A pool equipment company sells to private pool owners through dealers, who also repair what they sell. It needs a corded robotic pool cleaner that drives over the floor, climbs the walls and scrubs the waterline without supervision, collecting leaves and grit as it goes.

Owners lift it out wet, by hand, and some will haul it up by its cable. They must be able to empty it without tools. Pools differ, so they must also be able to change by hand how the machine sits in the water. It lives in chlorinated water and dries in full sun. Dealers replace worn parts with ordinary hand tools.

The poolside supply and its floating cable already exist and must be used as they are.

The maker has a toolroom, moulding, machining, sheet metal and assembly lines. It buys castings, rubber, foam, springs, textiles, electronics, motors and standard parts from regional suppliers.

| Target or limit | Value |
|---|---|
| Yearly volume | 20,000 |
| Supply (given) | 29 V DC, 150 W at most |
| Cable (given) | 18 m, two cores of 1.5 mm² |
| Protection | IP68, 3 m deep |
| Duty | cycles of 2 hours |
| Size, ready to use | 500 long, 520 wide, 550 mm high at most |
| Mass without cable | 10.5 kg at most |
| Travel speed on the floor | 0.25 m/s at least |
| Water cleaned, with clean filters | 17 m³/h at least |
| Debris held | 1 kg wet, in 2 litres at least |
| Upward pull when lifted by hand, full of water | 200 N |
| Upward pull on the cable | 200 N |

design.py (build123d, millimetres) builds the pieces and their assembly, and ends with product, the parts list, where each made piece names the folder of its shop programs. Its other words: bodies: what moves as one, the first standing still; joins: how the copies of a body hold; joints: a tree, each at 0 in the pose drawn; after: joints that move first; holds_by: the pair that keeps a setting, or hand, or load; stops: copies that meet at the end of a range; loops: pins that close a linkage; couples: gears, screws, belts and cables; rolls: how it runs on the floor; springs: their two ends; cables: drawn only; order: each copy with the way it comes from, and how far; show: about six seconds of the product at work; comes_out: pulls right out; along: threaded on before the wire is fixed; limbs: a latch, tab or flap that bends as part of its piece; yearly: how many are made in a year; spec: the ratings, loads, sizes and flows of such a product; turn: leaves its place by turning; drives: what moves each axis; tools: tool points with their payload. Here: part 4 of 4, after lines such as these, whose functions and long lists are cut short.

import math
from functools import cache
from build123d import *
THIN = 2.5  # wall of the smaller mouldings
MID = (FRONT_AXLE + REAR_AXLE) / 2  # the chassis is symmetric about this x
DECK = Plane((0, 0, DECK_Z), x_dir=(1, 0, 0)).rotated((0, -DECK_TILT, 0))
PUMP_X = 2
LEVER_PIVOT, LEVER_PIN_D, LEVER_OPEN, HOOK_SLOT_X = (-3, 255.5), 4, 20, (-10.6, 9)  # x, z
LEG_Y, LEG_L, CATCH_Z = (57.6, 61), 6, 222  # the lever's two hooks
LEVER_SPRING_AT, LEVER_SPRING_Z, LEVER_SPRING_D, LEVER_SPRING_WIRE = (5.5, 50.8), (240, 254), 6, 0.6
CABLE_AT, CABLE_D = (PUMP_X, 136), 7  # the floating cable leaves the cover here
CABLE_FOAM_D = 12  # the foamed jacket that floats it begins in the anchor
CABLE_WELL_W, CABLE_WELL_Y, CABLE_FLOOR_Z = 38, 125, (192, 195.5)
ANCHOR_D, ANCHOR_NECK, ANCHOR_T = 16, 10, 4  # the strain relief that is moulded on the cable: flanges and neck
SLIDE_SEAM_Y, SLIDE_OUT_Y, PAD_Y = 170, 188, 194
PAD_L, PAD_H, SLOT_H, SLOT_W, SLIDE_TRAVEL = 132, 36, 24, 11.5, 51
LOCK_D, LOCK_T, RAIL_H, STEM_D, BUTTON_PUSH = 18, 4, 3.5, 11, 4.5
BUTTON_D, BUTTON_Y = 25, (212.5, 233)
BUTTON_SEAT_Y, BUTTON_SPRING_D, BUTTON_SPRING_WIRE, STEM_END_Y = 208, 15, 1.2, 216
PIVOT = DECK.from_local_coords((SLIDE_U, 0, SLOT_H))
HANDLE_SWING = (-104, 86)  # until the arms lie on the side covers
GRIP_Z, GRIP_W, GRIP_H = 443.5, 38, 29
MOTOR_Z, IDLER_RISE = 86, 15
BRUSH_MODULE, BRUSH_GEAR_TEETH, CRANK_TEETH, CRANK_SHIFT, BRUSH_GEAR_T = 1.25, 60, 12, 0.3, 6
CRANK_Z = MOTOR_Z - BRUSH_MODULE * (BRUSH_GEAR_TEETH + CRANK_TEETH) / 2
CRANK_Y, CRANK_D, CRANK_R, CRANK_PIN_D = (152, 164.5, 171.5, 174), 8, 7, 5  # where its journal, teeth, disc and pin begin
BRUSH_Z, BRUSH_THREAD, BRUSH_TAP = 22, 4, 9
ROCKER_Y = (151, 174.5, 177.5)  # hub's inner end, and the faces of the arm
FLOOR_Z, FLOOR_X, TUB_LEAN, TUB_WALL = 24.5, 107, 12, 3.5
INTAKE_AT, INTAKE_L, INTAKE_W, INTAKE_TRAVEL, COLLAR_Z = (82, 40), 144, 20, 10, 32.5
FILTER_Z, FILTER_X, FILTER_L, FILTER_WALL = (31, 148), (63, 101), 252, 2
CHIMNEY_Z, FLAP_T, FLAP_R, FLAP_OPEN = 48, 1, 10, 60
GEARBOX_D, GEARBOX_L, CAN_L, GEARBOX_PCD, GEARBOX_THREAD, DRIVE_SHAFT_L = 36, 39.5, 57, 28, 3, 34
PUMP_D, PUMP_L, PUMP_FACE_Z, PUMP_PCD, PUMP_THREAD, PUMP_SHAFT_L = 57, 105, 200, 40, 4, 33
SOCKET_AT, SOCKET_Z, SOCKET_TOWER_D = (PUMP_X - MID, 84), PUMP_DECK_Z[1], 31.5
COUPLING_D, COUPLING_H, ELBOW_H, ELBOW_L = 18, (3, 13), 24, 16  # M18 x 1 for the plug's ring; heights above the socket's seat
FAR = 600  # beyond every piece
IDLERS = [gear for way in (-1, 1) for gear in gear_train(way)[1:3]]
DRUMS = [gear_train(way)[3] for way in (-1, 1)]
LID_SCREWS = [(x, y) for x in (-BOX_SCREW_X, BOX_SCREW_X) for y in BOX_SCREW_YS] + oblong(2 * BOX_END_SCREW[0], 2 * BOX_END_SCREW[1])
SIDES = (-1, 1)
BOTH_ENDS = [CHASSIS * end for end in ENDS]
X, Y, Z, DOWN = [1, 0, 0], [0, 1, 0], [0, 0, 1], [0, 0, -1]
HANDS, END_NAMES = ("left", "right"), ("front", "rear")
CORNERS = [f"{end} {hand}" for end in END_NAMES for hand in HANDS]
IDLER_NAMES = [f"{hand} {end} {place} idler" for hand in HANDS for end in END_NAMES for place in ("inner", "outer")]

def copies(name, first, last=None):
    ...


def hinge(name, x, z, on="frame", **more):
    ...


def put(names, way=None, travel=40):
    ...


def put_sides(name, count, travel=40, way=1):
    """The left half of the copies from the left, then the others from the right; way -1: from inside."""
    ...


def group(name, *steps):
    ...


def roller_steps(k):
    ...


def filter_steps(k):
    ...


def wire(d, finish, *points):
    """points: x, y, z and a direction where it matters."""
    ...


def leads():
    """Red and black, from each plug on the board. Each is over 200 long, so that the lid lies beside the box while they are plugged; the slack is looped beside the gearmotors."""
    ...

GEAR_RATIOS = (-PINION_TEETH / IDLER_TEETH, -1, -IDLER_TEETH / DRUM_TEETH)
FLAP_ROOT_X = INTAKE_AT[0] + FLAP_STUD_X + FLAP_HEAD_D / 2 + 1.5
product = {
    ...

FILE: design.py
    "bodies": {
        "frame": ["Tub-1"],
        "left drive": ["Gearmotor shaft-1", "Pinion-1", "Cross pin-1", "Brush gear-1", "Brush gear screw-1"],
        "right drive": ["Gearmotor shaft-2", "Pinion-2", "Cross pin-2", "Pinion screw-1"],
        "crank": ["Crank-1"],
        **{name: [f"Idler-{k}"] for k, name in enumerate(IDLER_NAMES, 1)},
        **{f"{corner} roller": [f"{name}-{k}" for name in ("Toothed drum", "Roller tube", "Roller hub", "Roller sleeve", "Wheel", "Drum bush", "Hub bush")]
           for k, corner in enumerate(CORNERS, 1)},
        "pump": ["Pump motor shaft-1", "Propeller-1", "Propeller screw-1"],
        "brush": ["Brush shaft-1", "Rocker-1", "Brush washer-1", *copies("Brush", 1, 4), *copies("Brush screw", 1, 2)],
        **{f"{end} intake": [f"Intake-{k}"] for k, end in enumerate(END_NAMES, 1)},
        **{f"{end} filter": [f"Filter basket-{k}", f"Filter lid-{k}", f"Non-return flap-{k}", *copies("Filter fabric", 2 * k - 1, 2 * k)] for k, end in enumerate(END_NAMES, 1)},
        "hood": ["Hood-1", "Top panel-1", "Outlet grille-1", *copies("Top panel screw", 1, 4), *copies("Grille screw", 1, 2), *copies("Lever spring", 1, 2)],
        "lever": ["Lever-1"],
        "handle": ["Handle frame-1", *copies("Arm cover", 1, 2), *copies("Float", 1, 2), *copies("Handle screw", 1, 4), *copies("Button spring", 1, 2)],
        **{f"{hand} button": [f"Button-{k}", f"Lock stem-{k}", f"Stem screw-{k}"] for k, hand in enumerate(HANDS, 1)}},
    "joins": [
        *[[f"{name}-{k}", "Motor box-1", "press"] for name in ("Shaft seal", "Outer shaft seal") for k in (1, 2, 3)],
        *[[f"Cross pin-{k}", f"Gearmotor shaft-{k}", "press"] for k in (1, 2)],
        *[[f"Board plug-{k}", "Board-1", "solder"] for k in (1, 2, 3, 4)],  # only the header is soldered; the plug latches on it
        ["Desiccant-1", "Motor box lid-1", "rests"],
        ["Body float-1", "Front panel-1", "press"], ["Body float-2", "Rear panel-1", "press"],
        *[[f"{a}-{k}", f"{b}-{k}", "press"] for k in (1, 2, 3, 4) for a, b in (
            ("Roller sleeve", "Roller tube"), ("Wheel", "Toothed drum"), ("Drum bush", "Toothed drum"),
            ("Hub bush", "Roller hub"))],
        *[[f"{name}-{k}", f"Roller tube-{k}", how] for k in (1, 2, 3, 4) for name, how in (("Roller hub", "glue"), ("Toothed drum", "snap"))],
        *[[brush, "Brush shaft-1", "press"] for brush in copies("Brush", 1, 4)],
        ["Brush bush-1", "Left side plate-1", "press"], ["Brush bush-2", "Right side plate-1", "press"],
        *[[f"Drain valve-{k}", "Tub-1", "snap"] for k in (1, 2)],
        *[[f"Filter fabric-{k}", f"Filter basket-{(k + 1) // 2}", "weld"] for k in (1, 2, 3, 4)],
        *[[f"{name}-{k}", f"Filter basket-{k}", how] for k in (1, 2) for name, how in (("Non-return flap", "stake"), ("Filter lid", "snap"))],
        *[[gasket, "Pump deck-1", "glue"] for gasket in copies("Filter gasket", 1, 2)],
        *[[f"Corner guard {kind}-{k}", f"{hand} side cover-1", "snap"] for kind in "AB" for k, hand in enumerate(("Left", "Right"), 1)]],
    "joints": [
        *[hinge(f"{hand} drive", MID, MOTOR_Z) for hand in HANDS],
        *[hinge(name, x, z) for name, (x, z, _) in zip(IDLER_NAMES, IDLERS * 2)],
        *[hinge(f"{end} {hand} roller", x, z) for end, (x, z, _) in zip(END_NAMES, DRUMS) for hand in HANDS],
        {"name": "pump", "type": "hinge", "on": "frame", "moves": "pump", "at": [PUMP_X, 0, PUMP_FACE_Z], "axis": Z},
        hinge("crank", MID, CRANK_Z), hinge("brush", MID, BRUSH_Z),
        *[{"name": f"{end} intake", "type": "slide", "on": "frame", "moves": f"{end} intake", "at": list((at * Pos(*INTAKE_AT, FLOOR_Z)).position), "axis": DOWN,
           "range": [0, INTAKE_TRAVEL], "holds_by": [f"Intake-{k}", "Tub-1"]} for k, (end, at) in enumerate(zip(END_NAMES, BOTH_ENDS), 1)],
        # The hood lies on its rim, latched by the lever's hooks; a hand holds it only once it is lifted
        {"name": "hood", "type": "slide", "on": "frame", "moves": "hood", "at": [PUMP_X, 0, CATCH_Z], "axis": Z, "range": [0, 130], "comes_out": True, "holds_by": "hand",
         "after": {"lever": LEVER_OPEN}},
        hinge("lever", *LEVER_PIVOT, "hood", range=[0, LEVER_OPEN]),
        # The filters hang on the pump deck's gaskets, kept down by the hood's posts; a hand holds them only once they are lifted
        *[{"name": f"{end} filter", "type": "slide", "on": "frame", "moves": f"{end} filter", "at": list((at * Pos(*INTAKE_AT, CHIMNEY_Z)).position), "axis": Z,
           "range": [0, 110], "comes_out": True, "holds_by": "hand", "after": {"lever": LEVER_OPEN, "hood": 130}} for end, at in zip(END_NAMES, BOTH_ENDS)],
        # The collars lock only the slide. The handle swings without the buttons: afloat it stands up, and in air it falls onto the body
        {"name": "handle", "type": "turn-slide", "on": "frame", "moves": "handle", "at": list(PIVOT), "axis": list(DECK.x_dir), "about": Y,
         "holds_by": ["Lock stem-1", "Outer slide shell-1"],
         "range": {"slide": [-SLIDE_TRAVEL, SLIDE_TRAVEL], "turn": list(HANDLE_SWING)}, "after": {f"{hand} button": BUTTON_PUSH for hand in HANDS}},
        *[{"name": f"{hand} button", "type": "slide", "on": "handle", "moves": f"{hand} button", "at": [PIVOT.X, side * PAD_Y, PIVOT.Z], "axis": [0, -side, 0],
           "range": [0, BUTTON_PUSH]} for hand, side in zip(HANDS, SIDES)]],
    "stops": [
        *[{"joint": f"{end} intake", "at": at, "between": [f"Intake-{k}", "Tub-1"]} for k, end in enumerate(END_NAMES, 1) for at in (0, INTAKE_TRAVEL)],
        *[{"joint": "lever", "at": at, "between": ["Lever-1", "Top panel-1"]} for at in (0, LEVER_OPEN)],
        *[{"joint": "handle.slide", "at": way * SLIDE_TRAVEL, "between": ["Lock stem-1", "Outer slide shell-1"]} for way in (-1, 1)],
        *[{"joint": f"{hand} button", "at": 0, "between": [f"Lock stem-{k}", f"Outer slide shell-{k}"]} for k, hand in enumerate(HANDS, 1)],
        *[{"joint": f"{hand} button", "at": BUTTON_PUSH, "between": [f"Button-{k}", "Handle frame-1"]} for k, hand in enumerate(HANDS, 1)]],
    "couples": [
        {"follows": train[k + 1][0], "drive": train[k][0], "ratio": ratio, "between": [train[k + 1][1], train[k][1]]}
        for s, hand in enumerate(HANDS) for e, end in enumerate(END_NAMES)
        for train in [[(f"{hand} drive", f"Pinion-{s + 1}"), *[(IDLER_NAMES[n], f"Idler-{n + 1}") for n in (4 * s + 2 * e, 4 * s + 2 * e + 1)],
                       (f"{end} {hand} roller", f"Toothed drum-{2 * e + s + 1}")]]
        for k, ratio in enumerate(GEAR_RATIOS)] + [{"follows": "crank", "drive": "left drive", "ratio": -BRUSH_GEAR_TEETH / CRANK_TEETH, "between": ["Crank-1", "Brush gear-1"]}],
    "loops": [{"between": ["brush", "crank"], "type": "slot", "at": [MID, -sum(ROCKER_Y[1:]) / 2, CRANK_Z + CRANK_R], "axis": Y, "along": Z}],
    "limbs": [{"name": f"{end} flap", "of": f"Non-return flap-{k}", "box": [[FLAP_ROOT_X, -FAR, CHIMNEY_Z - 1], [FILTER_X[1], FAR, CHIMNEY_Z + 2]],
               "at": [MID + way * FLAP_ROOT_X, 0, CHIMNEY_Z + FLAP_T / 2], "axis": [0, -way, 0], "range": [0, FLAP_OPEN]} for k, (end, way) in enumerate(zip(END_NAMES, SIDES), 1)],
    "springs": [
        *[{"copy": f"Button spring-{k}", "from": ["handle", [PIVOT.X, side * BUTTON_SEAT_Y, PIVOT.Z]], "to": [f"{hand} button", [PIVOT.X, side * (BUTTON_Y[1] - THIN), PIVOT.Z]]}
          for k, (hand, side) in enumerate(zip(HANDS, SIDES), 1)],
        *[{"copy": f"Lever spring-{k}", **{key: [body, [LEVER_SPRING_AT[0], side * LEVER_SPRING_AT[1], z]] for key, body, z in zip(("from", "to"), ("hood", "lever"), LEVER_SPRING_Z)}}
          for k, side in enumerate(SIDES, 1)]],
    "rolls": {"along": X, "wheels": [["front left roller", "Roller sleeve-1"], ["rear left roller", "Roller sleeve-3"]], "driven_by": "front left roller"},
    "drives": [
        *[{"joint": f"{hand} drive", "by": [f"Gearmotor-{k}", f"Gearmotor shaft-{k}"], "rated": 1.5, "peak": 2, "speed": 660} for k, hand in enumerate(HANDS, 1)],
        {"joint": "pump", "by": ["Pump motor-1", "Pump motor shaft-1"], "rated": 0.27, "peak": 0.4, "speed": 16800}],
    "tools": [{"on": "Tub-1", "at": [MID, 0, FLOOR_Z], "payload_kg": 1}],  # wet debris in the filters
    # Rail VIN: 29 V, 5.2 A at most, from the poolside supply, which holds the only switch and trips on a short. It is left out, as is the floating cable
    #   (18 m of 2 x 1.5 mm2, 0.43 ohm) beyond its anchor. From the cable's plug it runs through the socket and leads of 1 mm2 to plug J1 and the fuse F1, 7 A, slow.
    #   The diode D2 clamps it, and the capacitors C1 and C10, of 1.6 A each, share the ripple, which is 1.6 A from the pump and 2.4 A at most.
    # Rail 3V3: 15 mA from the regulator U1, for the processor U2, the gyroscope U3 and the leak probe J6, which sit on the board.
    # The motors get 24 V from VIN by pulse width. Cleaning takes 85 W for the pump and 2 x 10 W for travel: 3.9 A with the cable's loss. Each motor has a shunt:
    #   the processor throttles the pump so that the sum stays under 4.8 A, never gives the peaks together, and stops a motor that is at its limit for 3 s.
    # Pump motor: 4 A, switched by Q1, plug J2, leads of 1 mm2; the processor's comparator switches it off at 6 A. Its current tells a full filter, and running in air.
    # Gearmotors: 1 A, limited to 1.36 A by the bridges U4 (left, plug J3) and U5 (right, plug J4), leads of 0.5 mm2. There are no brakes or encoders.
    "cables": [wire(CABLE_D, "grey rubber", (PUMP_X, SOCKET_AT[1] + ELBOW_L - 6, SOCKET_Z + ELBOW_H, Y), (PUMP_X, CABLE_AT[1] - 3 * CABLE_D, SOCKET_Z + ELBOW_H, Y),
                    (*CABLE_AT, CABLE_FLOOR_Z[0] - ANCHOR_T, Z), (*CABLE_AT, CABLE_FLOOR_Z[1] + ANCHOR_T, Z)),
               wire(CABLE_FOAM_D, "grey rubber", (*CABLE_AT, CABLE_FLOOR_Z[1] + ANCHOR_T, Z), (*CABLE_AT, CABLE_FLOOR_Z[1] + 14, Z)), *leads()],
    "order": [
        put("Tub-1"), put(copies("Intake", 1, 2), DOWN), put(copies("Drain valve", 1, 2), DOWN), put(copies("Centre support", 1, 2), DOWN, 120),
        put(copies("Support screw", 1, 2), Z),
        # The lid lies beside the box while the four leads are plugged. The plugs stand in this step with their headers
        group("lid", put("Motor box lid-1"), group("board", put("Board-1"), put(copies("Board plug", 1, 4), Z)), put("@board", Z), put(copies("Board screw", 1, 4), Z),
              put("Desiccant-1", Z), put("Gasket-1", Z)),
        group("motor unit", put("Motor box-1"), *[put(f"{name}-{k}", way) for name in ("Shaft seal", "Outer shaft seal") for k, way in enumerate(([0, -1, 0], Y, Z), 1)],
              put("Locknut-1", DOWN, 100), put("Supply socket-1", Z),
              *[step for k, side in enumerate(SIDES, 1) for step in (
                  group(f"gearmotor {k}", put([f"Gearmotor-{k}", f"Gearmotor shaft-{k}"]), put(f"Motor flange-{k}", [0, side, 0], 50),
                        put(copies("Gearmotor screw", 4 * k - 3, 4 * k), [0, side, 0])),
                  {"put": [f"@gearmotor {k}"], "path": [[0, -side * (DRIVE_SHAFT_L - 2), 0], [0, 0, -70]]})],
              put(copies("Flange screw", 1, 4), DOWN, 60), put(copies("Cross pin", 1, 2), X),
              put(["Pump motor-1", "Pump motor shaft-1"], DOWN, 200), put("Pump retainer-1", DOWN, 60), put(copies("Retainer screw", 1, 3), DOWN, 60),
              put("@lid", DOWN), put(copies("Lid screw", 1, len(LID_SCREWS)), DOWN), put("Propeller-1", Z), put("Propeller screw-1", Z)),
        put("@motor unit", Z, 170), put(copies("Motor unit screw", 1, 4), Z), put("Pump deck-1", Z, 120), put(copies("Filter gasket", 1, 2), Z),
        put(copies("Axle", 1, 2), Y, 220), *[step for k in (1, 2, 3, 4) for step in roller_steps(k)],
        group("left plate", put("Left side plate-1"), put("Brush bush-1", [0, -1, 0])), put("@left plate", [0, -1, 0], 70), put(copies("Tub screw", 1, 6), [0, -1, 0]),
        group("brush", put("Brush shaft-1"), *[put(brush, Y, 300) for brush in copies("Brush", 1, 4)]), put("@brush", Y, 330),
        group("right plate", put("Right side plate-1"), put("Brush bush-2", Y)), put("@right plate", Y, 110), put(copies("Tub screw", 7, 12), Y), *put_sides("Deck screw", 4),
        *put_sides("Pinion", 2), put("Pinion screw-1", Y),
        *[put([f"Idler-{4 * s + n}", f"Idler-{4 * s + n + 2}"], [0, side, 0]) for s, side in enumerate(SIDES) for n in (1, 2)],
        *put_sides("Idler washer", 8), *put_sides("Idler screw", 8),
        *[put(name, [0, -1, 0]) for name in ("Brush gear-1", "Brush gear screw-1", "Crank-1", "Rocker-1")], put("Brush washer-1", Y), *put_sides("Brush screw", 2),
        put(["Wheel-1", "Wheel-3"], [0, -1, 0]), put(["Wheel-2", "Wheel-4"], Y), *put_sides("Axle bracket", 4), *put_sides("Bracket screw", 8),
        put("Supply plug-1", Z), group("cable cover", put("Cable cover-1"), put("Cable anchor-1", Y, 30)), put("@cable cover", Z, 60), put(copies("Cable cover screw", 1, 2), Z),
        *[step for k, (end, way) in enumerate(zip(END_NAMES, SIDES), 1) for step in (
            group(f"{end} panel", put(f"{end.title()} panel-1"), put(f"Body float-{k}", [-way, 0, 0], 70)), put(f"@{end} panel", [way, 0, 0], 90))],
        *put_sides("Panel screw", 8),
        put("Left side cover-1", [0, -1, 0], 90), put("Right side cover-1", Y, 90), put(copies("Cover screw", 1, 4), Z),
        put(["Axle screw-1", "Axle screw-3"], [0, -1, 0]), put(["Axle screw-2", "Axle screw-4"], Y), *put_sides("Corner guard A", 2), *put_sides("Corner guard B", 2),
        group("handle", put("Handle frame-1"), *put_sides("Float", 2, 80), *put_sides("Arm cover", 2, 140), *put_sides("Handle screw", 4, 40, -1),
              *put_sides("Button spring", 2), *put_sides("Button", 2), *put_sides("Outer slide shell", 2, 30, -1), *put_sides("Lock stem", 2, 60, -1),
              *put_sides("Stem screw", 2, 60, -1), *put_sides("Inner slide shell", 2, 30, -1), *put_sides("Slide screw", 4, 50, -1)),
        put("@handle", DECK.z_dir, 90), put(copies("Housing screw", 1, 4), -DECK.z_dir, 180),
        *filter_steps(1), *filter_steps(2),
        # Lever, springs and grille go into the hood on the bench, and the hood goes on with its lever raised
        group("hood", put("Hood-1"), put("Top panel-1", Z, 60), put(copies("Top panel screw", 1, 4), DOWN)), put("@hood", Z, 130), put(copies("Lever spring", 1, 2), Z),
        {"put": ["Lever-1"], "turn": {"at": [LEVER_PIVOT[0], 0, LEVER_PIVOT[1]], "axis": Y, "angle": LEVER_OPEN / 2}, "path": [[0, 0, 8], [6, 0, 40], [0, 0, 30]]},
        put("Outlet grille-1", Z), put(copies("Grille screw", 1, 2), Z)],
    "show": [
        {"move": {"left drive": 720, "right drive": 720, "pump": 3600, "front flap": FLAP_OPEN, "rear flap": FLAP_OPEN}, "seconds": 2, "steady": True},
        {"move": {"left drive": 0, "right drive": 0, "pump": 7200}, "seconds": 2, "steady": True},
        {"move": {"front flap": 0, "rear flap": 0, "left button": BUTTON_PUSH, "right button": BUTTON_PUSH}, "seconds": 0.3},
        {"move": {"handle.turn": 45}, "seconds": 0.7}, {"move": {"handle.turn": 0}, "seconds": 0.6},
        {"move": {"lever": LEVER_OPEN, "left button": 0, "right button": 0}, "seconds": 0.3}, {"move": {"hood": 100}, "seconds": 0.8}],
    "spec": {"grams": 9300, "volts": 29, "watts": 150, "ip": 68,
             "loads": [{"on": "Handle frame-1", "newtons": 200, "way": Z, "at": [0, 0, GRIP_Z]},  # lifted out of the pool, full of water
                       {"on": "Cable cover-1", "newtons": 200, "way": Z, "at": [*CABLE_AT, CABLE_FLOOR_Z[0]]}]},  # or hauled up by its cable
}
